**Product**
A computer-controlled flatbed knife cutter for fabric off the roll, supplied with its roll stand and operator's console.

**Who needs it**
Upholstery, curtain and clothing workshops that have outgrown a one-head cutting table. Dealers sell, install and service it with hand tools and catalogue spares.

**Business**
- 200 machines a year, middle price class. Lost cutting hours hurt the customer more than a somewhat higher price.
- We weld, bend, machine, paint, wire and assemble. Regional suppliers cast, forge, mould, extrude, harden, coat and build electronics.

**Cutting**
- About twice the output of a one-head table that runs at 1.2 m/s and 5 m/s²; our own moves are no slower.
- Within 1 mm of the pattern.
- Cloth up to 5 mm thick: sharp corners in dense cloth and long cuts in light cloth, with no stop between them.
- Cutting field 1.5 m long over the full cloth width. Longer patterns are cut in steps, with the cloth moving on by itself at 0.3 m/s.
- Vacuum hold-down, 0.28 bar below room pressure.
- The table carries 1,500 N, spread out.

**Must fit**
- Rolls up to 1,500 mm wide, 250 mm across and 25 kg, on 76 mm cores; three spares kept at hand.
- Supply of 380 V three-phase, 40 A, 14.5 kW; compressed air at 6 bar.
- Floor of 7.5 x 3 m under a 3 m ceiling, console and stand included.
- Work surface 0.8 to 1.0 m high; 2,000 kg in all.

**People and surroundings**
- Indoor hall with much lint.
- Reaching in stops the machine; crushing gaps to ISO 13854; lockable isolator.
- Part names shown on the cloth; machine status visible across the hall.
- The operator changes blades at the machine with hand tools.

The designer's answer:

**Twice the output**

One faster head is the simplest idea. Halving the time of a short move takes four times the acceleration, 20 m/s². I estimate a gantry with its head at 105 kg, so that needs 105 x 20 = 2,100 N all day. Two heads on one beam share its travel along the bed, so they can't follow different outlines.

I choose two gantries on the same rails, with their heads facing each other. Each travels 1,420 mm. Their shock absorbers meet at a distance of 1,000 mm, with the steering axes still 274 mm apart along the bed. Together they cover 1,694 x 1,600 mm, and both reach the middle 1,146 mm of that length.

**Driving a wide gantry straight**

At 5 m/s² a gantry needs 105 x 5 = 525 N. A ball screw long enough for the travel, 1.7 m and 21 mm at its root, whirls near 2,000 rpm; 1.2 m/s at 20 mm lead needs 3,600. Rack and pinion has no such limit.

With a drive on one side only, 0.05 mm of give across the 250 mm between rail blocks becomes 0.4 mm at the far end, out of a 1 mm allowance. So each side has a 750 W servo, a 4:1 gearhead and a pinion of 45 mm pitch diameter. The motors give 2.4 x 4 x 0.95 / 0.0225 = 405 N a side, 810 N in all. At 1.5 m/s they turn at 2,550 rpm.

Across the bed, a 400 W servo gives 215 N to a head of about 20 kg, which needs 100 N.

A gantry at 1.5 m/s carries 0.5 x 105 x 1.5² = 118 J. It meets two absorbers of 120 J each.

The beam is a 130 x 190 mm box with 8 mm walls in 6063-T6. The head's 200 N bends it by about 0.02 mm. A steel tube of that size with 5 mm walls would add 18 kg for stiffness that isn't needed. At 400 beams a year an extrusion die is worthwhile: it brings the screw ports and a cable way, and only the rail and rack seats need milling.

**Moving cloth that is already cut**

Grippers that pull the cloth would leave the cut pieces behind. An air-permeable felt belt carries everything along. An air-driven bar on the rear gantry presses the cloth to the belt while both advance; a second bar at the rear holds it during cutting.

The belt can advance only with the suction shut off. With 1,500 N on the table, 376 N from the bar's two cylinders and friction of 0.3, the belt needs (1,500 + 376 + 93) x 0.3 x 0.077 = 45 N m. The geared servo gives 44 N m continuously at about 0.4 m/s, and more for the few seconds of an advance. The 45 N m load the toothed feed belt with 45 / 0.0357 = 1,260 N, against its rated 1,400 N. The servo's peak of 88 N m would overload it, so the drive limits the torque to 49 N m, which is 1,370 N at the belt.

The felt is stretched by 0.2%. At an assumed 12 N/mm for 1%, that is about 4,070 N a strand, and the return strand sags 9 mm. It passes the middle legs with 20 mm at each edge. The rear journals see 4,070 x 45 / 1,534 = 119 MPa in rotating bending where their 4 mm fillet ends. In C45 I estimate a fatigue margin of only 1.2. They are therefore turned from quenched and tempered 42CrMo4, with a strength of 1,000 MPa against about 650. That gives 1.2 x 1,000 / 650 = 1.8, or about 1.6 after a deduction for turning marks.

**A flat deck under vacuum**

0.28 bar presses with 28 kN/m². A bare 4 mm sheet across a 519 mm tray would reach about 350 MPa, beyond the yield of 5052. Each of the six trays therefore has a bonded honeycomb core, 49 mm high, under its perforated skin.

The cross beam under the middle of each tray is also its air duct. It leads out of the belt's loop to the zone's own valve, and the far lower rail of the frame is the manifold. Only the zones in use are opened. The 7.5 kW blower moves 530 m³/h; through three zones' 46 mm bores that is 30 m/s.

**Two knives in each head**

A 28 mm round knife suits long cuts in light cloth. In 5 mm cloth its edge is 21 mm long at the surface, so it overruns a corner by 11 mm. An oscillating point blade cuts the corners. Each head carries both, each on its own lift with its own steering.

A lift has a 100 W servo with a brake and a screw of 5 mm lead: 2π x 0.32 x 0.9 / 0.005 = 360 N. Steering goes through a 3:1 toothed belt and gives 0.9 N m.

The oscillating blade makes 18,000 strokes of 1.6 mm a minute. Each 10 g that moves with it costs 0.01 x 0.0008 x 1,885² = 28 N, so the blade holder is 7075 with eight cross holes. A sprung acetal foot holds the cloth down and rises up to 17 mm. On the round knife, 7 mm of blade stands below the gear case.

**Roll stand**

The roll's shaft is laid from above into two acetal saddles and an open drive cup, and one set screw locks it. Saddle friction takes about 1 N m of the gear motor's 24. A light barrier watches a slack loop. Near an empty core the unwinder gives only 0.19 m/s, so the loop has to be refilled while the knives cut.

**Frame, covers and how they are made**

The bed is sawn S235 section and laser-cut plate, welded. Welding moves the rail seats, so pads and ledges are ground afterwards, both sides in one setting. Shims of 1 to 3 mm fit each beam to the finished width.

Covers are laser cut, bent and painted. The side covers' screw rows are 2,880 mm long, so only the middle hole is round; the rest are 8 x 5.5 mm slots. The rear panel's screws stand 1,732 mm apart and might need fitting by hand in round holes, so its far pair has slots of 7 x 4.5 mm. The cutting heads' plates are milled from 6061. The 1,200 pinions a year are hobbed from 42CrMo4 and their teeth hardened. The 1,600 blue sensor caps come from one ABS mould, and their ray holes are drilled afterwards for two versions.

**Lint, leads and guards**

Switchgear sits in a closed compartment away from lint and the blower's heat. The roller, steering and tool bearings are sealed. Each motor on a gantry has an unbroken lead through energy chains that bend at about 87 and 69 mm radius. Leads for the side opposite a gantry's chain run inside its hollow beam.

Light grids look across the table outside each gantry and along both edges between them. They and seven stop buttons brake the drives, then remove their torque.

**Assembly and service**

Valves, blower and switchgear go into the open frame. Rails, deck and rollers follow, and the felt is spliced in place. Then come gantries, heads, leads and covers, and last the posts, stand and console. Four screws free each rear side plate for belt tensioning. Most drives, guides and bearings are catalogue parts.

**Check against the brief**

- Twice the output: to be tested; it depends on both heads having work, and taking off cut pieces through the front light grid named below would stop the cut and drop the suction, so the controller must pause for it between steps, and the time this takes has to be worked out.
- Speed and acceleration: met, 1.5 m/s; by estimated masses 6.6 m/s² along with the head at one end (405 N for 61 kg), and 10.7 across.
- Within 1 mm: to be tested; the pinion mesh has 0.1 mm of backlash.
- 5 mm cloth with both knives: met for depth, 7 mm at the round knife, and for changing without a stop, by lifts that take 62 / 250 = 0.25 s; the cutting force in dense cloth is to be tested.
- Field: met, 1,694 x 1,600 mm. Cloth feed: to be tested; the belt runs at 0.4 m/s, but a full table takes slightly more than the servo's continuous torque, and near an empty core the slack loop must hold enough cloth.
- Vacuum: to be tested over open cloth; the relief valve opens at 0.28 bar and the blower reaches 0.32. Missed at full load: with the 5.2 kW named below, out of 7.5, it reaches only about 0.32 x (5.2 / 7.5)^(2/3) = 0.25 bar. Before release a blower that holds 0.28 bar on 5.2 kW must replace it.
- Table load: met, 250 N a tray; one bearer alone would see 250 x 1,880 / 8 / 9,740 = 6 MPa from it, and yields at 235.
- Rolls and three spares: met; a 1,500 mm roll passes between the stand's hoops with 25 mm at each end.
- Supply: 380 V as given; 40 A met, with 17 for the blower, 14 for drives, 1.2 for the unwinder and at most 6 for the rest, 38 A a phase before the blower is held back. Ratings add up to 14.4 kW without blower and drive losses, and these take more than the 0.1 kW left. The controller therefore holds the blower's inverter to what the other loads leave of the 14.5 kW: met. At assumed efficiencies of 80% for the drives with their motors and 90% for the 24 V supply, the other loads draw 5.78 / 0.8 + 0.48 / 0.9 + 0.62 = 8.4 kW at most. The blower then has 6.1 kW, or 5.2 at its shaft at an assumed 85%; the suction that this costs is to be tested. Air: met, 6 bar.
- Space: to be checked with the fences and front light grid named below. Without them the machine takes 6.5 x 2.7 m and is 2.62 m high; 1.0 m of length and 0.3 m of width are left, and the console may have to move forward to clear the grid. Work surface: met, 900 mm.
- Mass: to be weighed; a tally of pieces gives 1,900 kg with rolls. Along both sides and the rear of the bed the fences are 9 m long and, at an assumed 10 kg a metre, weigh 90 kg, which makes 1,990. To leave room for them, the six ties between the lower rails have 3 mm walls and the seven bearers under the deck 2 mm. With 4 and 3 mm these would weigh 43 kg more, and the whole would miss the limit by 30 kg even without leads and hoses. A tie sees about 13 MPa beside its foot, and a bearer that carried a loaded tray alone would sag less than 0.6 mm. Leads and hoses aren't in the tally. At an assumed 25 kg they take more than the 10 kg left: missed by 15 kg, by 38 with four rolls of 25 kg instead of the 77 kg drawn, and by more with the front light grid and its posts. The machine must lose this before release: lower side panels of 2 mm aluminium instead of steel save about 40 kg, and the rest has to be found.
- ISO 13854: missed in part. Pods pass the signal column at 105 mm and the posts at 115, and stop 105 mm short of the rear towers, or 80 with the absorbers pressed in. A hand needs 100, an arm 120 and a body 500. The rear clamp bar closes a 25 mm gap outside the light grids. The two heads' hoods can close to about 60 mm, or 10 with the absorbers pressed in, which the fences and the front light grid named below must guard. Both sides and the rear need fences.
- Reaching in: missed in part. The rays lie 71 to 143 mm above the belt, and an arm that passes over them stops nothing. Before release the fences need gates that stop the machine, and the open front needs a taller fixed light grid, placed by ISO 13855. The reset buttons on the bed must move outside both, to where the whole guarded area is in view. The stopping time, the fences' distances and gate switches, and the places of light grid and buttons have to be worked out; the model doesn't have this guarding yet.
- Isolator: met, lockable, on the near rear tower.
- Part names: to be tested; the projector hangs near the far edge. Status lamp: met, top at 1,845 mm, above the hoods' 1,460.
- Blade change: to be tested; the foot must drop 53 mm and has 60, but its set screw sits 28 mm above the visor's lower edge, so a short angled key for it must come with the machine; it isn't in the model yet. Changing a whole tool means opening the hood.
- Cost: not costed; parts and hours have to be priced before release.
- Lost hours and service: not shown; the lives of the oscillating knives' bearings, felt and moving leads have to be worked out, and a felt splice found that dealers can make with hand tools.

Some weak spots stay open. The steering key has 0.04 mm of play and may bind in a few tools; its tolerances have to be worked out before release. The 43 mm gantry slots stay open to lint and fingers; against lint they need brush strips, which aren't drawn yet. As the end plates run through them at up to 1.5 m/s, the fences and the front light grid must be placed to keep hands out of the slots too.

design.py (build123d, millimetres) builds the pieces and their assembly, and ends with product, the parts list, where each made piece names the folder of its shop programs. Its other words: bodies: what moves as one, the first standing still; joins: how the copies of a body hold; joints: a tree, each at 0 in the pose drawn; stops: copies that meet at the end of a range; loops: pins that close a linkage; couples: gears, screws, belts and cables; springs: their two ends; cables: drawn only; order: each copy with the way it comes from, and how far; show: about six seconds of the product at work; carries: the load of its use; yearly: how many are made in a year; spec: the ratings, loads, sizes and flows of such a product; drives: what moves each axis; tools: tool points with their payload. Part 1 of 7:

FILE: design.py
"""Twin-gantry conveyor knife cutter with roll stand, projector frame and console.

x runs across the bed, y from the front roller to the roll stand. The machine's X axes
run along y, its Y axes along x. A piece is built about the origin of its own unit
(bed, zone, gantry, head, lift, tool, stand, console); a turned piece about its axis.
"""

from collections import defaultdict
from contextlib import contextmanager
from dataclasses import dataclass, replace
from math import acos, asin, ceil, cos, degrees, hypot, pi, radians, sin, sqrt, tan

from build123d import *


X, Y, Z = Vector(1, 0, 0), Vector(0, 1, 0), Vector(0, 0, 1)
BOTH = NEAR, FAR = -1, 1
CUT = Mode.SUBTRACT

# ---------------------------------------------------------------- sizes: bed

BED_X, BED_L, BELT_Z, SKIRT_Z = 1040, 3560, 900, 70
INNER_X, BAND_Z, NOSE_R, NOSE_Y = 860, 615, 40, 100  # white side housings
SLOT_X = (979, 1022)  # the gantries reach down through this slot
TOWER_Y, TOWER_Z, TOWER_FOOT = 3060, 1085, 26
STRIP_X, STRIP_Y = 866, 560  # the strips keep clear of a lowered round blade; the white one meets the grey one
SHEET, SEAM, COVER_LENGTHS, DOG_COVER = 2, 4, 12, 10
COVER_L = (TOWER_Y - TOWER_FOOT - STRIP_Y) / COVER_LENGTHS
PANEL_SEAMS = (0, 820, 1590, 2200, 2790, BED_L)
FAR_SEAM = 1590
PANEL_TOP, LOCK_Z = BAND_Z - 3, (205, 555)
HANDLE_Y, HANDLE_Z, HANDLE_SPAN = (1515, 2135, 2260), 378, 110
VENT_Y, VENT_Z, VENT, VENT_HOLE = 2500, 360, 223, 177
FRONT_Y, FRONT_TOP, FRONT_BAR_Z, FRONT_BAR_SPAN = 100, 737, 625, 1300
STRAP_Z = (160, 700)

FRAME_X, FRAME_Y = 948, (200, 3360)
SIDE_W, SIDE_Z, SIDE_WALL = 80, (738, 898), 8  # cold-formed channel
LOW_W, LOW_WALL, LOW_Z = 100, 5, (125, 225)  # lower rails
LOW_X = FRAME_X - LOW_W / 2
LEG_Y = (240, 1260, 2300, 3320)
TIE_W, TIE_WALL, TIE_Z = 80, 4, (135, 215)
MID_LEG_X = FRAME_X - TIE_W / 2  # the middle legs stand a quarter turn round, clear of the felt's sagging return strand
FOOT_X, FOOT_PAD, FOOT_H = 790, 20, 35
CROSS_Z = (760, 840)  # ducts and bearers, inside the belt's loop
HEAD_RAIL_Z, SILL_Z, ANGLE_WALL = (534, 654), (185, 225), 5
PAD_X, PAD_Y, PAD_Z, LEDGE, LEDGE_H = 958, (45, 2975), (805, 885), 3, 12.5
BRACE_Y, BRACE, BRACE_TOP, GUSSET = (220, 1240, 2320), 12, 860, 80  # at the legs, between the rails' screws
DROP_Y, DROP_HOLE, HOSE_AT, WIRE_HOLE = 1130, 30, (3235, 1040), 20  # cable hole in a side beam, hose hole in a tower
BUTTON_X, STOP_Y, BUTTON_Y = 910, 235, (420, 490)
PANEL_HOLE = 22.3  # IEC 60947-5-1 D22

ZONES, ZONE_L, ZONE_X, DECK_Y = 6, 520, 862, 220
ZONE_Y = [DECK_Y + ZONE_L * (k + 0.5) for k in range(ZONES)]
ZONE_HALF, TRAY_T, ZONE_WALL, SKIN_T, FELT_T = ZONE_L / 2 - 0.5, 3, 6, 4, 4
ZONE_H = BELT_Z - FELT_T - SKIN_T - CROSS_Z[1]
PORT_X, PORT_D, SKIN_PITCH, SKIN_HOLE, CELL = (-600, -200, 200, 600), 40, 50, 4.2, 100
PIPE_X, PIPE_D, PIPE_BORE, VALVE_H, FLANGE_T = 903, 50, 46, 45, 8
HOSE_L, HOSE_LAP = 110, 35
MAIN_Y, MAIN_Z, MAIN_D, STUB_H, ELBOW_R = 2820, 370, 76, 60, 80
BLOWER_X, BLOWER_PORTS, BLOWER_FEET, MOUNT_H = 400, 150, ((-320, -60), 150), 30
MOUNT_PAD, RELIEF_Y = 10, 1780
BLOWER_Y, BLOWER_Z = MAIN_Y + BLOWER_PORTS / 2, TIE_Z[1] + MOUNT_H

ROLLER_D, ROLLER_X, ROLLER_WALL, ROLLER_Y = 150, 850, 5, (120, 3460)
ROLLER_Z = BELT_Z - FELT_T - ROLLER_D / 2
SHAFT_D, BEARING_BOLTS, BEARING_FLANGE, WASHER_T = 25, 99, 14, 2.5  # UCFL205, ISO 7089
PLATE_T, HEAD_PLATE_X, TAIL_PLATE_X = 12, 862, 880  # roller plates
JACK_Y, JACK_X = (3384, 3400), 902
FEED_Y, FEED_CENTRES, FEED_TEETH, FEED_PITCH = 145, 408, 28, 8  # HTD 1040-8M-20
FEED_Z = ROLLER_Z - sqrt(FEED_CENTRES**2 - (FEED_Y - ROLLER_Y[0]) ** 2)
FEED_SPACER, FEED_PLATE_T, FEED_PULLEY_X = 25, 8, 913
FEED_X = HEAD_PLATE_X + PLATE_T + FEED_SPACER

CLAMP_X, CLAMP_Y, CLAMP_GAP, CLAMP_BAR, CLAMP_PAD = 830, 3270, 25, (30, 25), 5
CLAMP_STROKE, CLAMP_SQUEEZE = 40, 2  # pad and felt stop a bar well short of its cylinders' ends
CLAMP_TOP = BELT_Z + CLAMP_GAP + CLAMP_PAD + CLAMP_BAR[1]
PRESSER_V = 10  # feed cylinders behind the rear beam
GUIDE_Y, GUIDE_H, GUIDE_X, GUIDE_END, DISC_X, DISC_D = 3500, 70, 880, 895, 705, 160
REAR_STOP, REAR_BUTTON_Y = (975, 3490), 3200

# ---------------------------------------------------------------- sizes: gantry and head
# v is y in a gantry's frame: from the middle of its pods toward its head.

GANTRY_Y, GANTRY_ENDS = {"front": 905, "rear": 2670}, (300, 2720)  # 105 stay open between horn and tower, ISO 13854
GANTRY_GAP = 1000  # the gantries' absorbers meet here; with both strokes used up the visors still clear
HEAD_X, HEAD_END = {"front": -440, "rear": -680}, 852  # both knives of a head cover the 1600
X_RAIL_L, X_RAIL_Z, Y_RAIL_L, Y_RAIL_Z = 2800, 815, 1910, (1035, 1135)
RAIL_MID = sum(GANTRY_ENDS) / 2
RAIL_W, RAIL_PITCH, RAIL_HOLE, RAIL_SEAT, BLOCK_H, BLOCK_HOLES = 20, 60, 6, 9, 30, (18, 16)  # size 20 profile rail
X_BLOCK_V = 125
MODULE, TEETH, BACKLASH, RACK = 1.5, 30, 0.1, 19
PITCH_R, TOOTH_PITCH = MODULE * TEETH / 2, MODULE * pi
X_RACK_TEETH, Y_RACK_TEETH, X_RACK_Z = 590, 374, 868
X_RACK_HOLE = 7  # M6, ISO 273 coarse
PINION_W, PINION_L, PINION_HUB, PINION_DROP = 20, 40, 32, 50
GEAR_PILOT, GEAR_BOLTS, GEAR_SHAFT, GEAR_KEY = 50, 70, 16, 5  # 60-frame gearhead, DIN 6885 key
ABSORBER = {"X": (25, 90, 25, 10), "Y": (20, 75, 12, 8)}  # thread, body, stroke, cap
ABSORBER_OUT, ABSORBER_PITCH = {axis: stroke + cap for axis, (_, _, stroke, cap) in ABSORBER.items()}, 1.5
LUG, LUG_AXIS, X_STOP_Z = {"X": (50, 50, 56), "Y": (40, 50, 28)}, {"X": 38, "Y": 14}, 835
STRIKER, BUFFER_L, BUFFER_X = (20, 40, 26), 20, 80
FENDER_D, FENDER_L, FENDER_STUD = 35, 230, (12, 40)

LINK_H, LINK_Z, LINK_BEND, LINK_SWING, CHAIN_END = 26, 17, 3, 68, 40  # energy chains: a bend takes three hinges
LINK_W = {"X": (54, 66), "Y": (42, 54)}
LINK_P, LINKS = {"X": 100, "Y": 80}, {"X": 16, "Y": 14}
X_RISE, Y_RISE = [pitch / tan(pi / (2 * LINK_BEND)) for pitch in LINK_P.values()]
X_CHAIN_X, X_CHAIN_V, X_CHAIN_FOOT, TROUGH_Z = 985, -40, (1465, 1710), HEAD_RAIL_Z[0] + ANGLE_WALL  # end hinges
Y_FOOT_X, Y_CHAIN_X, CHAIN_V, DUCT_X, DUCT_HOLE_X, DUCT_HOLE = -30, -70, 76, (-940, -80), (-900, -840), 42

END_X, END_T, END_V, END_Z, SHOULDER_Z = PAD_X + BLOCK_H, 20, 170, TROUGH_Z + 2 * LINK_Z + X_RISE, 906
DRIVE_X, DRIVE_V = END_X + END_T / 2, -110
WINDOW_V, WINDOW_Z = (26, 92), (842, 955)  # leads pass the slot within the end plate
X_SENSOR = (-30, 52)  # on the motor plate
BEAM_V, BEAM_Z, BEAM_WALL, PORT_IN = (40, 170), (1000, 1190), 8, 14
SHIM_T, RIB_T, SPINE_T = 2, 4, 5
BEAM_X = END_X - SHIM_T
BEAM_MID = (sum(BEAM_V) / 2, sum(BEAM_Z) / 2)
COVER_V, COVER_Z, COVER_BEVEL = (-185, 104), 995, 42
POD_X, POD_V, POD_Z, POD_EAVE, POD_RIDGE = (960, 1090), 195, (910, 1215), 1120, 985
POD_SLOPE = Vector(POD_Z[1] - POD_EAVE, 0, POD_X[1] - POD_RIDGE).normalized()
TOUCH, TOUCH_V = (200, 110, 8), 60
HORN_X, HORN_V, HORN_Z, HORN_WALL, HORN_R, DRAFT = (972, 1110), (125, 235), (948, 1066), 3, 16, 1.5
BUMPER_Z, BUMPER_H, BUMPER_T, EYE_X = sum(HORN_Z) / 2, 84, 10, 1060
GRID, GRID_X, RAYS, RAY_PITCH, RAY_HOLE = (24, 92), 995, 5, 18, 8  # light grids in the horns
POD_STOP = (1050, 1105)

CARRIAGE_V, CARRIAGE_X, CARRIAGE_Z = BEAM_V[1] + BLOCK_H, 105, 980
FACE_V = CARRIAGE_V + PLATE_T
TOP_Z, TOP_V, Y_DRIVE_V, Y_SENSOR_V = 1241, 275, 160, 115
SHELF_Z, SHELF_V = (1180, 1196), 274
HOOD_X, HOOD_V, HOOD_Z, HOOD_R, HOOD_BACK_R = 115, 470, (980, 1460), 130, 30
HOOD_NOTCH, HOOD_BACK_Z = (270, 1225), 1370
VISOR_V, VISOR_TOP, VISOR_T, VISOR_R = 310, 1320, 3, 130
CHAIN_GAP, CHAIN_GAP_Z = 62, 1385  # the energy chain's way into the hood
BOARD_T, STANDOFF = 1.6, 10
HEAD_BOARD, HEAD_BOARD_AT = (60, 84), (-74, 153)

# A lift's origin lies on the carriage's face, level with its housing's underside
LIFT_X, LIFT_Z, LIFT, RESERVE = 52, 1040, 62, 2  # at the bottom of its stroke a blade can stand RESERVE deep in the felt
Z_RAIL_X, Z_RAIL_L, Z_BLOCK_Z, Z_BLOCK_H, Z_RAIL_PITCH = 35, 175, (32, 95), 13, 25  # size 12 miniature rail
SLIDE_X, SLIDE_H, SLIDE_FACE, STOP_PIN_Z = 50, 120, 23, -40
Z_SENSOR_X, Z_SENSOR_Z, Z_DOG_Z = 15, 96, 99  # the slide's sensor passes over a dog at the top of the stroke
SCREW_V, SCREW_D, LEAD, NUT_D, NUT_BOLTS = 41, 12, 5, 24, 32  # ball screw 12 x 5
SUPPORT_D, SUPPORT_FLANGE, SUPPORT_L, SUPPORT_BOLTS = 28, 9, 14, 35  # FK8 support unit
SERVO_PILOT, SERVO_BOLTS, SERVO_SHAFT = 30, 46, 8  # 40-frame servo
STEER_V, STEER_CENTRES, STEER_TEETH, STEER_PITCH = 84.5, 66.5, (24, 72), 3  # HTD 285-3M-9
TOOL_V = STEER_V + STEER_CENTRES
HOUSING_X, HOUSING_H, BRIDGE_H, PULLEY_Z = 40, 60, 31, 63
SOCKET, SLEEVE_D, SLEEVE_TOP, SLEEVE_PITCH = 40, 50, 102, 1.5  # socket 40 H7, thread M50 x 1.5
SLEEVE_BEARING, TOOL_BEARING = (50, 65, 7), (20, 32, 7)  # 6810, 6804
CRANK_BEARING, COVER_BEARING, SWIVEL_BEARING = (10, 19, 5), (5, 16, 5), (4, 13, 5)  # 6800, 625, 624
NUT_Z, RING_Z, KEY_Z, PIN_Z, STAY, STAY_COLLAR = 82, 96, -5, -17, (33, -30), (88, 6)
NOSE_Z, BARREL_TOP, CASE_Z, CASE_X, CASE_V, GUIDE_D = -40, 112, 115, 22, 18, 26
SNAP_RING, SNAP_GROOVE = (1.75, 1.2), (19.2, 1.3)  # snap ring SW 20: width and thickness, its groove's diameter and width
CRANK_Z, THROW, ROD_L, PISTON_D, PISTON_Z, TOOL_SHAFT = 152, 0.8, 32, 16, (92, 126), 5
SWIVEL_Z, RETAINER_D, RETAINER_PITCH, RETAINER_Z = 98, 14, 0.75, (88, 96)
WRIST_Z = CRANK_Z + THROW - ROD_L
TIP_Z = BELT_Z + LIFT - RESERVE - LIFT_Z
SHOE_D, SHOE_TRAVEL, SOLE_T, SPRING_D, SPRING_WIRE = 32, 17, 3, 23, 1.4  # presser foot
BLADE_SCREW_Z, KNIFE_D, KNIFE_X, BLOCK_TOP, SHAFT_SCREW_Z = -49, 28, 11, 145, (-15, 135)
BITE = 1.5  # the round blade stands so much lower
KNIFE_Z, ECCENTRIC_SCREW_Z = TIP_Z - BITE + KNIFE_D / 2, 7.5
PINS = {"Stop pin": (10, 30), "Stay pin": (8, 80), "Socket pin": (4, 10), "Wrist pin": (4, 14), "Drive pin": (8, 40)}
PIN_SEAT = {name: round(d - 0.02, 2) for name, (d, _) in PINS.items()}  # dowel reamers, 0.02 under
LEAD_IN = 0.5
SLEEVE_SEAT, TOOL_SEAT, CRANK_SEAT, COVER_SEAT, SWIVEL_SEAT = [round(size[1] - (0.02 if size[1] > 18 else 0.01), 2) for size in (SLEEVE_BEARING, TOOL_BEARING, CRANK_BEARING, COVER_BEARING, SWIVEL_BEARING)]  # N7

# ---------------------------------------------------------------- sizes: electrics, posts, stand, console

CABINET_X, CABINET_Y, CABINET_T = -600, (108, 2340), 4
CABINET_Z, CABINET_BACK, CABINET_END, ENTRY = (TIE_Z[1] + SHEET, 673), CABINET_X + CABINET_T, 2650, (112, 36)
PLATE_POST, LOOM_X, LOOM_Z, UPPER_Z, GLAND_Z = (40, 12), -822, 476, 645, TIE_Z[1]  # two looms before the switchgear
DROPS = {"air": 620, "mains": 700, "data": 750, "stop": 800, "unwinder": 2180, "loop": 2130}  # where leads drop to the floor
ROW_Z = (345, 570)
VALVE_BOARD, VALVE_BOARD_Y = (170, 90), 2040

POST_X = 1255  # 105 or more stay open between the passing horns and posts or column, ISO 13854
POST_Y, POST_W, KINK_Z, KINK, ARM_L, POST_R = (1290, 1950), 60, 2160, 45, 550, 180
POST_MID = sum(POST_Y) / 2
BRIDGE_X = POST_X - (ARM_L - 28) * sin(radians(KINK))
BRIDGE_Z = KINK_Z + (ARM_L - 28) * cos(radians(KINK))
OUTRIGGER_W, OUTRIGGER_T, OUTRIGGER_X, POST_FOOT_T = 120, 40, POST_X + 85, 10
POST_Z = SILL_Z[0] + POST_FOOT_T
SCREEN, SCREEN_Z, VESA, BAR_T = (1035, 580, 45), 1780, (400, 200), 6  # VESA 400 x 200, M6
PROJECTOR, PROJECTOR_Z = (370, 220, 95), 2510
MAST_Y, MAST, MAST_TOP, LAMP_H, LAMP_CAP = 2740, (80, 200), 1680, 95, 70

TUBE, TUBE_WALL = 50, 3
STAND_Y, HOOP_X, HOOP_TOP, HOOP_HALF, HOOP_FOOT, HOOP_LEAN, HOOP_R = 4550, 800, 1555, 355, 165, 9.5, 150
BASE_Z, CASTOR_H, CASTOR_Y, STAND_TIE_Y, STAND_TIE_Z = 200, 155, 510, -150, 1070
STAND_PANEL_Z = (795, 1195)
CRADLE_Z, CRADLE_OUT, CRADLE_T = (1280, 920, 560, 200), 150, 8
UNWIND_Y, UNWIND_Z, ROLL_X, ROLL_D, SPARE_D, CORE_D = -585, 1265, 700, 290, 240, 76
BRACKET_X, REST_X = HOOP_X - TUBE / 2, HOOP_X + TUBE / 2  # saddles and cradles lie outside the hoops, and take rolls of 1600
RIVET_HOLE, RIVET_HEAD = 7, 0.6  # blind rivet nut M5
ROLL_END, UNWIND_X, UNWIND_PIN, CUP_D, CUP_SCREW = 895, 911, 105, 45, -29
SET_COLLAR, SET_COLLAR_X = (40, 16), REST_X + 2 * PLATE_T + 1  # DIN 705 A
EYE_DROP = 27  # the slack loop sensor under the front tie

CONSOLE_AT, CONSOLE_Y, CONSOLE_LEAN, CONSOLE_FOOT, CONSOLE_RIM = (1100, -825), 280, 7, 60, 35
DESK_X, DESK_Z, DESK_LIP, WEDGE_Z = (-150, 350), 1160, 30, (997, 1100)
BOX_X, BOX_Z, BOX_TOP = 485, 70, (690, 570)
CONSOLE_CASTORS, BASE_T = [(x, y) for x in (55, 400) for y in (-235, 235)], 8
KEYBOARD_AT, MOUSE_AT = (-50, 70), (-50, -195)
SWITCH_AT, MONITOR, MONITOR_X, PC_X = (225, 515), (505, 330, 30), 155, 260
CONSOLE_STOP = (110, 610)

# ---------------------------------------------------------------- screwed joints
# Set screws, castor stems, studs, bearing retainers and all screws of gantries, heads, rollers and blower take medium thread locker.

PITCH = {3: 0.5, 4: 0.7, 5: 0.8, 6: 1, 8: 1.25, 10: 1.5, 12: 1.75, 16: 2}
CLEARANCE = {3: 3.4, 4: 4.5, 5: 5.5, 6: 6.6, 8: 9, 10: 11, 12: 13.5}
SLOT_TRAVEL = 2.5  # a screw's slot is so much longer than wide
COUNTERBORE = {3: 6, 4: 8, 5: 9.5, 6: 11}
CLINCH = {4: (5.4, 7.9, 2), 6: (8.7, 11, 4)}  # self-clinching nuts: hole, body, height
CAP, BUTTON, HEX, GRUB, CAPTIVE = "Cap screw", "Button screw", "Bolt", "Set screw", "Panel screw"


@dataclass
class Screws:
    """Like screws: their heads bear at points, look along way, and clamp grip of metal."""

    kind: str
    m: int
    length: int
    grip: float
    way: Vector
    points: list
    sink: float = 0

    def at(self, *places):
        """The same screws on each of these places, which all look the same way."""
        return replace(self, way=turned(places[0], self.way), points=[(p * Pos(*q)).position for p in places for q in self.points])


def at(x=0, y=0, z=0, way=Z, along=None):
    """A place whose z axis looks along way, and whose x axis lies along along."""
    return Location(Plane((x, y, z), x_dir=along or (Y if abs(way.X) > 0.5 else X), z_dir=way))


def turned(place, way):
    return (place * Pos(*way)).position - place.position


def four(u, v, z=0):
    return [(i * u, j * v, z) for i in BOTH for j in BOTH]


def row(count, pitch, middle=0):
    return [middle + pitch * (k - (count - 1) / 2) for k in range(count)]


def hoop_y(z):
    """Half the distance between a hoop's legs at height z."""
    return HOOP_HALF + (HOOP_TOP - z) * tan(radians(HOOP_LEAN))


def console_x(z):
    """The rear edge of the console's leaning front panel at height z."""
    return CONSOLE_RIM / cos(radians(CONSOLE_LEAN)) - (z - CONSOLE_FOOT) * tan(radians(CONSOLE_LEAN))


def side_screws(side, spots, kind=BUTTON):
    return Screws(kind, 5, 10, SHEET, X * side, [(side * BED_X, y, z) for y, z in spots])


def top_screws(side, ys):
    return Screws(BUTTON, 5, 12, SHEET, Z, [(side * BUTTON_X, y, BELT_Z) for y in ys])


def rail_screws(length):
    return Screws(CAP, 5, 18, RAIL_SEAT, Z, [(x, 0, RAIL_SEAT) for x in row(ceil(length / RAIL_PITCH), RAIL_PITCH)], sink=9)


BAND_MID = TOWER_Y / 2
BAND_SPOTS = [(y, BAND_Z + 20) for y in row(7, 480, BAND_MID)]
TOWER_SPOTS, TOWER_LUG_SPOTS = [[(y, z) for y in (TOWER_Y + 60, BED_L - 60)] for z in (BAND_Z + 20, TOWER_Z - 20)]
COVER_MIDS = row(COVER_LENGTHS, COVER_L, (STRIP_Y + TOWER_Y - TOWER_FOOT) / 2)
STRIP_YS, COVER_YS, TOWER_YS = (320, 545), tuple(y + s * 70 for y in COVER_MIDS for s in BOTH), (TOWER_Y - 16,)
LOCK_SPOTS = [[(85, LOCK_Z[1]), (745, LOCK_Z[1])], [(1520, z) for z in LOCK_Z], [(2175, z) for z in LOCK_Z], [], [(2835, LOCK_Z[1])]]
PANEL_SPOTS = [  # black heads
    [(85, LOCK_Z[0]), (745, LOCK_Z[0])],
    [(860, z) for z in LOCK_Z],
    [(1630, z) for z in LOCK_Z],
    [(y, z) for y in (2240, 2750) for z in LOCK_Z],
    [(2835, LOCK_Z[0]), *[(3500, z) for z in LOCK_Z]],
]
FAR_YS = ((85, 820, 1520), (1660, 2450, 3500))
FAR_SPOTS = [[(y, z) for y in ys for z in LOCK_Z] for ys in FAR_YS]
FRONT_SCREWS = Screws(BUTTON, 5, 10, SHEET, -Y, [(x, FRONT_Y, z) for x in (-800, 0, 800) for z in STRAP_Z])
REAR_SCREWS = Screws(BUTTON, 4, 8, SHEET, Y, [(s * 866, FRAME_Y[1] + SHEET, z) for s in BOTH for z in (280, 660)])
HANDLE_SCREWS = Screws(BUTTON, 5, 10, SHEET, -Z, [(s * HANDLE_SPAN / 2, 0, -SHEET) for s in BOTH])
FRONT_BAR_SCREWS = replace(HANDLE_SCREWS, points=[(s * FRONT_BAR_SPAN / 2, 0, -SHEET) for s in BOTH])
VENT_SCREWS = Screws(BUTTON, 4, 12, 8, Z, four(100, 100, 8))
HANDLE_AT = [at(-BED_X, y, HANDLE_Z, -X, Z) for y in HANDLE_Y]
FRONT_BAR_AT, VENT_AT = at(0, FRONT_Y, FRONT_BAR_Z, -Y), at(-BED_X, VENT_Y, VENT_Z, -X)
GLAND_AT, ISOLATOR_AT = at(-915, BED_L, 330, Y), at(-985, BED_L, 970, Y)  # on the near tower's back
ISOLATOR_SCREWS = Screws(BUTTON, 4, 16, 6 + SHEET, Z, four(24, 24, 6))

PORE_ROWS = row(10, CELL * sqrt(3) / 4)
TRAY_SCREWS = Screws(BUTTON, 4, 8, TRAY_T, Z, [(x, PORE_ROWS[5], TRAY_T) for x in (-675, -375, 375, 675)])  # the key reaches them through pores
VALVE_SCREWS, RELIEF_SCREWS = [Screws(CAP, 5, length, grip, Z, four(26, 40, grip)) for length, grip in ((60, VALVE_H + FLANGE_T), (16, FLANGE_T))]
*VALVE_AT, RELIEF_AT = [Pos(PIPE_X, y, LOW_Z[1]) for y in (*ZONE_Y, RELIEF_Y)]
BLOWER_SCREWS = Screws(CAP, 10, 16, 6, Z, [(x, s * BLOWER_FEET[1], 6) for x in BLOWER_FEET[0] for s in BOTH])
BEARING_SCREWS = Screws(CAP, 12, 30, BEARING_FLANGE + WASHER_T, Z, [(s * BEARING_BOLTS / 2, 0, BEARING_FLANGE + WASHER_T) for s in BOTH])
TAKE_UP_BOLTS = Screws(HEX, 12, 45, PLATE_T + BEARING_FLANGE, -Z, [(s * BEARING_BOLTS / 2, 0, -PLATE_T) for s in BOTH])
GEAR_HOLE = GEAR_BOLTS / sqrt(8)
GEAR_SCREWS = Screws(CAP, 5, 16, 6, -Z, four(GEAR_HOLE, GEAR_HOLE, -6), sink=6)
FEED_GEAR_SCREWS = Screws(CAP, 5, 16, FEED_PLATE_T, -Z, four(GEAR_HOLE, GEAR_HOLE, -FEED_PLATE_T))
FEED_SCREWS = Screws(CAP, 8, 45, FEED_PLATE_T + FEED_SPACER, -Z, four(25, 70, -FEED_PLATE_T))
FEED_AT = at(FEED_X, FEED_Y, FEED_Z, -X)
CYLINDER_SCREWS = Screws(CAP, 4, 20, PLATE_T, Z, [(x, 0, PLATE_T) for x in (65, 105)])
TOWER_SCREWS = replace(CYLINDER_SCREWS, grip=PLATE_T + SHEET)
TOWER_CYLINDER_AT = {s: at(s * CLAMP_X, CLAMP_Y, TOWER_Z, Z, X * s) for s in BOTH}
BEAM_CYLINDER_AT = {s: at(s * CLAMP_X, PRESSER_V, BEAM_Z[0], -Z, Y) for s in BOTH}
GUIDE_SCREWS = Screws(CAP, 4, 16, PLATE_T, Z, [(0, s * 34, PLATE_T) for s in BOTH])
GUIDE_AT = {s: Pos(s * GUIDE_X, GUIDE_Y, TOWER_Z) for s in BOTH}

X_RAIL_SCREWS, Y_RAIL_SCREWS = rail_screws(X_RAIL_L), rail_screws(Y_RAIL_L)
X_RAIL_AT = {s: at(s * PAD_X, RAIL_MID, X_RAIL_Z, X * s, Y) for s in BOTH}
Y_RAIL_AT = [at(0, BEAM_V[1], z, Y) for z in Y_RAIL_Z]
X_RACK_SCREWS = Screws(CAP, 6, 25, 18, -Y, [(x, -18, 0) for x in row(11, 260)])
X_RACK_AT = {s: at(s * PAD_X, RAIL_MID, X_RACK_Z + RACK / 2, Z, Y * -s) for s in BOTH}
Y_RACK_SCREWS = Screws(CAP, 5, 20, 12, Z, [(x, 7.5, 12 - RACK / 2) for x in row(7, 270)], sink=7)
Y_RACK_AT = Pos(0, Y_DRIVE_V - PITCH_R - RACK + MODULE, BEAM_Z[1] + RACK / 2)
LUG_SCREWS = {"X": Screws(CAP, 6, 65, LUG["X"][2], Z, four(17, 19, LUG["X"][2])), "Y": Screws(CAP, 5, 30, 22, Z, four(12, 17, 22), sink=6)}
X_LUG_AT = {s: [at(s * PAD_X, y + e * (END_V + ABSORBER_OUT["X"] + LUG["X"][0] / 2), X_STOP_Z, X * s, Y * -e) for e, y in zip(BOTH, GANTRY_ENDS)] for s in BOTH}
Y_LUG_AT = [at(e * (HEAD_END + STRIKER[0] / 2 + ABSORBER_OUT["Y"] + LUG["Y"][0] / 2), BEAM_V[1], sum(Y_RAIL_Z) / 2, Y, X * -e) for e in BOTH]
STRIKER_SCREWS = Screws(CAP, 5, 20, 6.8, -Z, [(0, s * 12, -6.8) for s in BOTH], sink=5.2)
STRIKER_AT, FENDER_AT = at(0, CARRIAGE_V, sum(Y_RAIL_Z) / 2, -Y), {s: at(s * DRIVE_X, END_V, X_RAIL_Z, Y) for s in BOTH}
X_BLOCK_SCREWS = Screws(CAP, 5, 25, END_T, Z, four(*BLOCK_HOLES, BLOCK_H + END_T))
X_BLOCK_AT = {s: [at(s * PAD_X, e * X_BLOCK_V, X_RAIL_Z, X * s, Y) for e in BOTH] for s in BOTH}
Y_BLOCK_SCREWS = Screws(CAP, 5, 12, 6.8, Z, four(*BLOCK_HOLES, BLOCK_H + 6.8), sink=5.2)
Y_BLOCK_AT = [at(s * LIFT_X, BEAM_V[1], z, Y) for s in BOTH for z in Y_RAIL_Z]
BEAM_PORTS = [(v, z) for v in (BEAM_V[0] + PORT_IN, BEAM_V[1] - PORT_IN) for z in (BEAM_Z[0] + PORT_IN, BEAM_Z[1] - PORT_IN)]
BEAM_SCREWS = {s: Screws(CAP, 8, 45, END_T + SHIM_T, X * s, [(s * (END_X + END_T), v, z) for v, z in BEAM_PORTS]) for s in BOTH}
MOTOR_PLATE_SCREWS = Screws(CAP, 8, 30, PLATE_T, Z, [(0, s * 50, 0) for s in BOTH])
X_DRIVE_AT = {s: Pos(s * DRIVE_X, DRIVE_V, SHOULDER_Z + PLATE_T) for s in BOTH}
COVER_TOP = BEAM_Z[1] + SHEET
BEAM_COVER_SCREWS = Screws(BUTTON, 5, 12, SHEET, Z, [(x, CHAIN_V, COVER_TOP) for x in (200, 560, 920)])
DUCT_SCREWS = Screws(BUTTON, 5, 12, 2 * SHEET, Z, [(x - e * 160, CHAIN_V, COVER_TOP + SHEET) for e, x in zip(BOTH, DUCT_X)])
CHAIN_SCREWS = {kind: Screws(CAP, 4, 12, 2, Z, [(x, y, 2 - LINK_Z) for x in (-33, -21)], sink=4.5) for kind, y in (("X", DRIVE_X - X_CHAIN_X), ("Y", 8))}
CHAIN_POST_H = COVER_TOP + Y_RISE - TOP_Z
Y_FOOT_SCREWS = replace(CHAIN_SCREWS["Y"], grip=2 + SHEET)
CHAIN_POST_SCREWS = Screws(CAP, 4, 20, PLATE_T, -Z, [(-25, s * 12, -LINK_Z - CHAIN_POST_H - PLATE_T) for s in BOTH])
Y_FOOT_AT = Pos(Y_FOOT_X, CHAIN_V, COVER_TOP + LINK_Z)
Y_HEAD_AT = Pos(Y_CHAIN_X - Y_FOOT_X, 0, Y_RISE) * Y_FOOT_AT
X_FOOT_AT = {e: at(e * X_CHAIN_X, y, TROUGH_Z + LINK_Z, Z, Y * e) for e, y in zip(BOTH, X_CHAIN_FOOT)}
X_HEAD_AT = at(-X_CHAIN_X, X_CHAIN_V, END_Z - LINK_Z, -Z, -Y)
STRIP_SCREWS = Screws(CAP, 4, 10, 3, Z, [(s * 37, 0, 3) for s in BOTH])
POD_STRIP_AT = {s: at(s * (END_X + END_T), 128, 1010, X * s, Z) for s in BOTH}
GANTRY_EARTH_AT = {s: at(s * (END_X + END_T), 140, 925, X * s, Z) for s in BOTH}
Y_DOGS = Screws(CAP, 4, 8, 0, Z, [(s * (HEAD_END - 5), Y_SENSOR_V, BEAM_Z[1]) for s in BOTH])
X_DOGS = {s: Screws(CAP, 4, 8, 0, Z, [(s * (DRIVE_X + X_SENSOR[0]), y - e * (DRIVE_V + X_SENSOR[1] + 5), BELT_Z) for e, y in zip(BOTH, GANTRY_ENDS)]) for s in BOTH}
BUMPER_SCREWS = Screws(BUTTON, 6, 25, BUMPER_T + SHEET + SPINE_T, X, [(POD_X[1] + BUMPER_T, s * 28, BUMPER_Z) for s in BOTH])
POD_SCREWS = Screws(BUTTON, 6, 16, SHEET + SPINE_T, X, [(POD_X[1], 0, 1095)])
POD_STUDS = Screws(CAP, 6, 10, 0, X, [(END_X + END_T, v, z) for _, v, z in BUMPER_SCREWS.points + POD_SCREWS.points])
HORN_DEEP = HORN_V[1] - POD_V
HORN_SCREWS = Screws(BUTTON, 4, 45, HORN_DEEP, Z, [(x - EYE_X, z, HORN_DEEP) for x, z in ((1025, -36), (1025, 36), (1079, 0))])
HORN_AT = [at(EYE_X, e * POD_V, BUMPER_Z, Y * e) for e in BOTH]
GRID_SCREWS = Screws(BUTTON, 4, 8, SHEET, -Z, [(0, s * 27, -SHEET) for s in BOTH])
GRID_AT, INWARD = Pos(GRID_X - EYE_X, 0, 0), Pos(GRID[0] / 2, 0, GRID[0] / 2) * Rot(0, -90, 0)  # on its side a grid looks across the table
POD_STOP_AT = [at(POD_STOP[0], e * POD_V, POD_STOP[1], Y * e) for e in BOTH]
TOUCH_SCREWS = Screws(BUTTON, 4, 12, TOUCH[2], Z, four(TOUCH[0] / 2 - 7, TOUCH[1] / 2 - 7, TOUCH[2]))
TOUCH_AT = at((POD_X[1] + POD_RIDGE) / 2, -TOUCH_V, (POD_EAVE + POD_Z[1]) / 2, POD_SLOPE, Y)

TOP_SCREWS = Screws(CAP, 6, 25, PLATE_T, Z, [(x, CARRIAGE_V + PLATE_T / 2, TOP_Z) for x in row(3, 90)])
SHELF_SCREWS = Screws(CAP, 6, 70, SHELF_V - FACE_V, Y, [(s * 88, SHELF_V, sum(SHELF_Z) / 2) for s in BOTH])
HOOD_SCREWS = {s: Screws(BUTTON, 4, 12, SHEET, X * s, [(s * HOOD_X, v, TOP_Z - PLATE_T / 2) for v in (30, 240)]) for s in BOTH}
VISOR_SCREWS = {s: Screws(BUTTON, 4, 8, VISOR_T, X * s, [(s * (HOOD_X + VISOR_T), v, z) for v, z in ((VISOR_V + 14, 1010), (VISOR_V + 14, 1180), (435, VISOR_TOP - 14))]) for s in BOTH}
BACK_SCREWS = [Screws(BUTTON, 4, n, SHEET, -Y, [(s * 95, -SHEET, z) for s in BOTH]) for n, z in ((12, TOP_Z - PLATE_T / 2), (6, HOOD_BACK_Z - 10))]
Y_DRIVE_AT, BOARD_AT = Pos(0, Y_DRIVE_V, TOP_Z), Pos(*HEAD_BOARD_AT, TOP_Z)
HEAD_BOARD_STUDS = Screws(CAP, 3, 6, 0, Z, four(HEAD_BOARD[0] / 2 - 5, HEAD_BOARD[1] / 2 - 5))
VALVE_BOARD_STUDS = Screws(CAP, 3, 6, 0, Z, [(x, s * (VALVE_BOARD[1] / 2 - 5), 0) for x in row(3, VALVE_BOARD[0] / 2 - 5) for s in BOTH])
VALVE_BOARD_AT = at(CABINET_X, VALVE_BOARD_Y, ROW_Z[1], -X, -Y)

LIFT_AT = {s: Pos(s * LIFT_X, FACE_V, LIFT_Z) for s in BOTH}
Z_RAIL_SCREWS = Screws(CAP, 3, 10, 3.5, Z, [(x, 0, 3.5) for x in row(Z_RAIL_L // Z_RAIL_PITCH, Z_RAIL_PITCH)], sink=4.5)
Z_RAIL_AT = [at(s * Z_RAIL_X, 0, SLIDE_H - Z_RAIL_L / 2, Y, Z) for s in BOTH]
Z_BLOCK_SCREWS = Screws(CAP, 3, 10, 7, Z, four(10, 10, Z_BLOCK_H + 7), sink=3)
Z_BLOCK_AT = [at(s * Z_RAIL_X, 0, z, Y, Z) for s in BOTH for z in Z_BLOCK_Z]
Z_DOG = Screws(CAP, 6, 10, 0, Y, [(Z_SENSOR_X, 0, Z_DOG_Z)])
HOUSING_SCREWS = Screws(CAP, 5, 20, SLIDE_FACE - Z_BLOCK_H, -Y, [(s * 16.5, Z_BLOCK_H, z) for s in BOTH for z in (10, 40)])
NUT_SCREWS = Screws(CAP, 4, 20, 10, Z, four(NUT_BOLTS / sqrt(8), NUT_BOLTS / sqrt(8), 10))
NUT_AT = Pos(0, SCREW_V, HOUSING_H)
SUPPORT_SCREWS = Screws(CAP, 3, 16, SUPPORT_FLANGE, -Z, four(SUPPORT_BOLTS / sqrt(8), SUPPORT_BOLTS / sqrt(8), -SUPPORT_FLANGE))
SUPPORT_AT, Z_MOTOR_AT = Pos(0, SCREW_V, SHELF_Z[0] - LIFT_Z), Pos(0, SCREW_V, TOP_Z - LIFT_Z)
SERVO_SCREWS = Screws(CAP, 4, 12, 6, Z, [(s * SERVO_BOLTS / sqrt(8), s * SERVO_BOLTS / sqrt(8), 6) for s in BOTH])
BRIDGE_SCREWS = Screws(CAP, 5, 40, BRIDGE_H, Z, [(s * 31, 0, 0) for s in BOTH])
BRIDGE_AT, TOOL_AT = Pos(0, STEER_V, HOUSING_H + BRIDGE_H), Pos(0, TOOL_V, 0)
INDEX_AT, INDEX_FACE = [Rot(0, 0, 45) * at(x, 0, HOUSING_H / 2, X) for x in (SLEEVE_D / 2 + 1.5, HOUSING_X)]
CRANK_MOTOR_AT, CRANK_COVER_AT = at(0, CASE_V, CRANK_Z, Y), at(0, -CASE_V, CRANK_Z, -Y)

CABINET_SCREWS = Screws(CAP, 6, 12, CABINET_T, -X, [(CABINET_X, 0, z) for z in (260, 620)])
PLATE_POST_AT, DROP_AT = [Pos(0, y, 0) for y in LEG_Y[:3]], [Pos(LOOM_X, y, GLAND_Z) for y in DROPS.values()]
ENTRY_AT = {
    "bed": at(CABINET_BACK, 2420, LOOM_Z, X), "rear gantry": at(CABINET_BACK, 2560, LOOM_Z, X),
    "towers": at(-790, CABINET_END, UPPER_Z, Y), "front gantry": at(-FRAME_X, X_CHAIN_FOOT[0] + 125, 580, X)}
ROOF_HOLE_AT = at(6 - PIPE_X, DROP_Y, CABINET_Z[1], -Z)
EARTH_SCREW, EARTH_TAIL = Screws(CAP, 6, 10, 1.5, Z, [(0, 0, 1.5)]), Vector(23, 0, 3.6)
PLATE_EARTH_AT, FRAME_EARTH_AT = at(CABINET_X, LEG_Y[2] + 22, 470, -X, Z), at(CABINET_X + CABINET_T + PLATE_POST[0] / 2, PLATE_POST[1] / 2, 470, Y, Z)
POST_SCREWS = Screws(CAP, 10, 25, POST_FOOT_T, Z, four(62, 35, POST_Z))
SCREEN_SCREWS = Screws(CAP, 6, 16, BAR_T, -Z, four(VESA[0] / 2, VESA[1] / 2, -BAR_T))
SCREEN_AT = at(POST_X - POST_W / 2 - BAR_T, POST_MID, SCREEN_Z, -X, -Y)
PROJECTOR_SCREWS = Screws(CAP, 4, 12, BAR_T, -Z, four(120, 70, -BAR_T))
PROJECTOR_AT = at(BRIDGE_X - TUBE / 2 - BAR_T, POST_MID, PROJECTOR_Z, -X, -Y)
CAMERA_SCREWS = Screws(CAP, 4, 8, 3, -Z, [(s * 30, -45, -BAR_T - 3) for s in BOTH])
LAMP_SCREWS = Screws(BUTTON, 5, 12, TUBE_WALL, X, [(MAST[0] / 2, s * 60, MAST_TOP - 15) for s in BOTH])
STAND_SCREWS = Screws(BUTTON, 5, 16, SHEET + RIVET_HEAD, X, [(TUBE / 2 + RIVET_HEAD + SHEET, s * (hoop_y(z) - 10), z) for s in BOTH for z in (STAND_PANEL_Z[0] + 40, STAND_PANEL_Z[1] - 40)])
UNWIND_SCREWS = Screws(CAP, 8, 25, PLATE_T, -Z, four(25, 45, -PLATE_T))
SADDLE_SCREWS = Screws(CAP, 6, 25, PLATE_T, Z, [(-28, s * 26, PLATE_T) for s in BOTH])
BRACKET_SCREWS, BRACKET_BLOCK_AT = Screws(CAP, 8, 25, PLATE_T, Z, four(22, 13)), Pos(-12, -155, 0)
UNWIND_AT, STAND_EARTH_AT = at(UNWIND_X, UNWIND_Y, UNWIND_Z, X, Z), at(-20, -100, 0, Z, -X)
DOOR_SCREWS = Screws(CAPTIVE, 5, 10, SHEET, -Y, [(x, -CONSOLE_Y, z) for x, z in ((20, 630), (445, 535), (70, 125), (445, 125))])
PC_SCREWS = Screws(BUTTON, 4, 8, SHEET, Z, four(100, 150, SHEET))
MONITOR_SCREWS = Screws(BUTTON, 4, 12, 8, Z, [(10, s * 80, 8) for s in BOTH])

# Switchgear on the electrical plate: width, height, depth, row, and the y of each copy
DEVICES = {
    "Servo drive": (55, 160, 150, 0, row(7, 75, 1560)),
    "Twin servo drive": (50, 160, 130, 0, row(4, 70, 1080)),
    "Tool driver": (40, 160, 110, 0, row(2, 60, 860)),
    "Unwinder inverter": (70, 140, 130, 0, [1900]),
    "Blower inverter": (140, 200, 160, 0, [2080]),
    "Mains filter": (70, 120, 90, 0, [2250]),
    "Breaker bank": (160, 90, 75, 1, [1830]),
    "Contactor": (45, 80, 90, 1, row(2, 60, 1660)),
    "Safety relay": (45, 100, 115, 1, [1555]),
    "Power supply": (85, 125, 130, 1, [1460]),
    "Distribution block": (80, 90, 50, 1, [1335]),
    "Motion controller": (260, 130, 50, 1, [1050]),
    "Air valve block": (90, 110, 60, 1, [780]),
    "Dump valve": (50, 90, 60, 1, [680]),
}


def device_places(name):
    return [at(CABINET_X, y, ROW_Z[DEVICES[name][3]], -X, -Y) for y in DEVICES[name][4]]


def device_screws(name):
    return Screws(CAP, 4, 8, 3, Z, [(0, s * (DEVICES[name][1] / 2 + 8), 3) for s in BOTH])


# ---------------------------------------------------------------- sketches and features


def outline(*corners):
    """A face through corners (u, v), or (u, v, radius) where a corner is round."""
    points, path, edges = [Vector(c[0], c[1]) for c in corners], [], []
    if all(len(c) == 2 for c in corners):
        return Face(Wire.make_polygon(points))
    for k, p in enumerate(points):
        r = corners[k][2] if len(corners[k]) > 2 else 0
        if r:
            a, b = (points[k - 1] - p).normalized(), (points[(k + 1) % len(points)] - p).normalized()
            half = acos(a.dot(b)) / 2
            path.append([p + a * (r / tan(half)), p + (a + b).normalized() * (r / sin(half) - r), p + b * (r / tan(half))])
        else:
            path.append([p])
    for here, ahead in zip(path, path[1:] + path[:1]):
        if len(here) > 1:
            edges.append(Edge.make_three_point_arc(*here))
        if (ahead[0] - here[-1]).length > 1e-6:
            edges.append(Edge.make_line(here[-1], ahead[0]))
    return Face(Wire(edges))


def rect(u0, u1, v0, v1, r=0):
    return outline((u0, v0, r), (u1, v0, r), (u1, v1, r), (u0, v1, r))


def centred(w, h, r=0, u=0, v=0):
    return rect(u - w / 2, u + w / 2, v - h / 2, v + h / 2, r)


def disc(d, u=0, v=0):
    return Face(Wire.make_circle(d / 2, Plane((u, v, 0))))


def ring(d, bore):
    return Face(disc(d).outer_wire(), [disc(bore).outer_wire()])


def hexagon(flats, u=0, v=0):
    return outline(*[(u + flats / sqrt(3) * sin(k * pi / 3), v + flats / sqrt(3) * cos(k * pi / 3)) for k in range(6)])


def box_section(w, h, wall, u=0, v=0):
    """EN 10219 hollow section: the outer corners have twice the wall as their radius."""
    return Face(centred(w, h, 2 * wall, u, v).outer_wire(), [centred(w - 2 * wall, h - 2 * wall, wall, u, v).outer_wire()])


def folded(t, *corners):
    """The section of a folded sheet, which lies left of the line through corners (u, v[, inner radius])."""
    points = [Vector(c[0], c[1]) for c in corners]
    left = [Z.cross((b - a).normalized()) for a, b in zip(points, points[1:])]
    near, far = [], []
    for corner, p, a, b in zip(corners, points, left[:1] + left, left + left[-1:]):
        q, turn, r = p + (a + b) * (t / (1 + a.dot(b))), a.cross(b).Z, corner[2] if len(corner) > 2 else t
        radii = (0, 0) if abs(turn) < 1e-9 else (r + t, r) if turn > 0 else (r, r + t)
        near.append((p.X, p.Y, radii[0]))
        far.append((q.X, q.Y, radii[1]))
    return outline(*near, *far[::-1])


def pad(axis, start, end, *sketch, mode=Mode.ADD):
    """Extrudes a sketch along an axis. Its u and v are y, z for X; x, z for Y; x, y for Z."""
    plane = Plane.YZ.offset(start) if axis.X else Plane.XZ.offset(-start) if axis.Y else Plane.XY.offset(start)
    extrude([face.moved(plane.location) for face in sketch], amount=abs(end - start), dir=axis * (1 if end > start else -1), mode=mode)


def pocket(axis, start, end, *sketch):
    pad(axis, start, end, *sketch, mode=CUT)


def lathe(profile, place=Location(), mode=Mode.ADD):
    """Revolves a profile of (diameter, z), or (diameter, z, radius) where a corner is round, about the place's z axis."""
    section = outline(*[(d / 2, *rest) for d, *rest in profile]).moved(place * Plane.XZ.location)
    revolve(section, Axis(place.position, turned(place, Z)), mode=mode)


def holes(d, depth, *places):
    """Holes that go down each place's z axis."""
    with Locations(*places):
        Cylinder(d / 2, depth, align=(Align.CENTER, Align.CENTER, Align.MAX), mode=CUT)


def seat(d, depth, place):
    """A bore with a lead-in chamfer."""
    lathe([(0, 0), (d + 2 * LEAD_IN, 0), (d, -LEAD_IN), (d, -depth), (0, -depth)], place, CUT)


def heads(screws, below=0):
    return [at(*(Vector(*p) - screws.way * below), screws.way) for p in screws.points]


def clear(screws, d=None):
    """Clearance holes through all that the screws clamp, with counterbores for sunk heads."""
    holes(d or CLEARANCE[screws.m], screws.grip, *heads(screws))
    if screws.sink:
        holes(COUNTERBORE[screws.m], screws.sink, *heads(screws, -screws.sink))


def slots(screws, along, datum=0):
    """Clearance in a long sheet: screws at the datum locate it in round holes, the others have slots along it."""
    d = CLEARANCE[screws.m]
    for p in screws.points:
        hole = disc(d) if along.dot(Vector(*p)) == datum else centred(d + SLOT_TRAVEL, d, d / 2)
        extrude(hole.moved(at(*p, screws.way, along)), amount=screws.grip, dir=-screws.way, mode=CUT)


def tap(screws, through=0):
    """The screws' tapped holes: through so much metal, or blind with room under tip and tap."""
    pitch = PITCH[screws.m]
    depth = through or ceil(screws.length - screws.grip + 2 * pitch)
    holes(screws.m, depth, *heads(screws, screws.grip))
    if not through:
        holes(screws.m - pitch, depth + ceil(3 * pitch), *heads(screws, screws.grip))


def clinch_holes(screws, t=SHEET):
    holes(CLINCH[screws.m][0], t, *heads(screws, screws.grip))


def entry_hole(name):
    extrude(centred(*ENTRY, 4).moved(ENTRY_AT[name]), amount=SHEET, dir=turned(ENTRY_AT[name], -Z), mode=CUT)

# ---------------------------------------------------------------- list of pieces

S235, DC01, C45, ALLOY = "mild steel S235", "steel DC01", "steel C45", "alloy steel 42CrMo4"
AL, AL_SHEET, AL_HARD, STAINLESS = "aluminium 6061-T6", "aluminium 5052-H32", "aluminium 7075-T6", "stainless steel 304"
WHITE, DARK, GREY, BLUE = "white paint", "#3e3f40 paint", "#9a9a9c paint", "#2a3cae plastic"
BLACK, BRIGHT, ZINC, ANODISED = "black plastic", "ground steel", "zinc steel", "anodised aluminium"
PIECES = {}


def listed(name, **entry):
    def enter(make):
        PIECES[name] = entry
        return make

    return enter


def made(name, material, finish, **words):
    return listed(name, folder=name.lower().replace(" ", "_"), material=material, finish=finish, **words)


def bought(name, sold_as, material, finish, grams, **words):
    return listed(name, bought=sold_as, material=material, finish=finish, grams=grams, **words)


def thread(d, start, end, male=False, pitch=None):
    """A thread between two points, or between two heights on the z axis."""
    start, end = [[0, 0, p] if isinstance(p, (int, float)) else list(p) for p in (start, end)]
    return {"male": male, "d": d, "pitch": pitch or PITCH[d], "from": start, "to": end}


def threads_for(screws, depth):
    return [thread(screws.m, a.position, b.position) for a, b in zip(heads(screws, screws.grip), heads(screws, screws.grip + depth))]


# ---------------------------------------------------------------- welded frame


def side_beam(side):
    web, tip, (z0, z1), t = side * FRAME_X, side * (FRAME_X - SIDE_W), SIDE_Z, SIDE_WALL
    with BuildPart() as beam:
        pad(Y, *FRAME_Y, outline((tip, z0), (web, z0), (web, z1), (tip, z1), (tip, z1 - t), (web - side * t, z1 - t), (web - side * t, z0 + t), (tip, z0 + t)))
        tap(top_screws(side, STRIP_YS + COVER_YS + TOWER_YS), t)
        clear(X_RACK_SCREWS.at(X_RACK_AT[side]), X_RACK_HOLE)
        holes(46, t, *[at(side * BUTTON_X, y, z1) for y in (STOP_Y, *BUTTON_Y)])
        holes(DROP_HOLE, t, at(side * PIPE_X, DROP_Y, z0, -Z))
        if side == FAR:
            holes(PIPE_D + 1, t, *[at(PIPE_X, y, z0, -Z) for y in ZONE_Y])
    return beam.part


@made("Near side beam", S235, DARK)
def make_near_side_beam():
    return side_beam(NEAR)


@made("Far side beam", S235, DARK)
def make_far_side_beam():
    return side_beam(FAR)


@made("Lower rail", S235, DARK)
def make_lower_rail():
    with BuildPart() as rail:
        pad(Y, *FRAME_Y, box_section(LOW_W, LOW_W, LOW_WALL, LOW_X, sum(LOW_Z) / 2))
    return rail.part


@made("Manifold rail", S235, DARK)
def make_manifold_rail():
    """The far lower rail is also the distribution box between the zone valves and the blower."""
    with BuildPart() as rail:
        add(make_lower_rail())
        holes(PIPE_BORE, 8, *VALVE_AT, RELIEF_AT)
        holes(MAIN_D - 6, 8, at(LOW_X, MAIN_Y, LOW_Z[1]))
        tap(VALVE_SCREWS.at(*VALVE_AT, RELIEF_AT), 8)
    return rail.part


@made("Manifold cap", S235, DARK)
def make_manifold_cap():
    with BuildPart() as cap:
        pad(Z, -4, 0, centred(LOW_W - 10.2, LOW_W - 10.2, 5))
    return cap.part


@made("Leg", S235, DARK)
def make_leg():
    with BuildPart() as leg:
        pad(Z, LOW_Z[1], SIDE_Z[0], box_section(LOW_W, TIE_W, TIE_WALL))
        holes(5.5, TIE_WALL, at(0, -TIE_W / 2, LOW_Z[1] + 40, -Y))  # weld vent
    return leg.part


@made("Rear leg", S235, DARK)
def make_rear_leg():
    with BuildPart() as leg:
        add(make_leg())
        tap(REAR_SCREWS.at(*[Pos(s * LOW_X, -LEG_Y[-1], 0) for s in BOTH]), TIE_WALL)
    return leg.part


def tie():
    pad(X, LOW_W - FRAME_X, FRAME_X - LOW_W, box_section(TIE_W, TIE_W, TUBE_WALL, 0, sum(TIE_Z) / 2))


@made("Foot tie", S235, DARK)
def make_foot_tie():
    with BuildPart() as bar:
        tie()
        holes(20, TIE_WALL, *[at(s * FOOT_X, 0, TIE_Z[0], -Z) for s in BOTH])
    return bar.part


@made("Blower tie", S235, DARK)
def make_blower_tie():
    with BuildPart() as bar:
        tie()
        holes(14, TIE_WALL, *[at(BLOWER_X + x, 0, TIE_Z[1]) for x in BLOWER_FEET[0]])
    return bar.part


@made("Mount pad", S235, DARK)
def make_mount_pad():
    with BuildPart() as block:
        pad(Z, -MOUNT_PAD, 0, centred(60, 50))
        holes(BLOWER_SCREWS.m, MOUNT_PAD, at())
    return block.part


@made("Plate post", S235, DARK)
def make_plate_post():
    with BuildPart() as post:
        pad(Z, TIE_Z[1], CABINET_Z[1], centred(*PLATE_POST, 0, FRAME_EARTH_AT.position.X))
        tap(CABINET_SCREWS)
        tap(EARTH_SCREW.at(FRAME_EARTH_AT), PLATE_POST[1])
    return post.part


@made("Gland lug", S235, DARK)
def make_gland_lug():
    with BuildPart() as lug:
        pad(Z, -8, 0, rect(LOW_W - FRAME_X - LOOM_X, 20, -20, 20))
        holes(16, 8, at())  # M16 x 1.5, EN 60423
    return lug.part


@made("Cabinet floor", DC01, DARK)
def make_cabinet_floor():
    """Floor, roof, partition, trough wall and electrical plate shut the switchgear off from lint and from the blower's heat."""
    with BuildPart() as floor:
        pad(Z, TIE_Z[1], CABINET_Z[0], rect(LOW_W - FRAME_X, CABINET_BACK, CABINET_Y[0], CABINET_END, 2))
        holes(28, SHEET, *[place * Pos(0, 0, SHEET) for place in DROP_AT])
    return floor.part
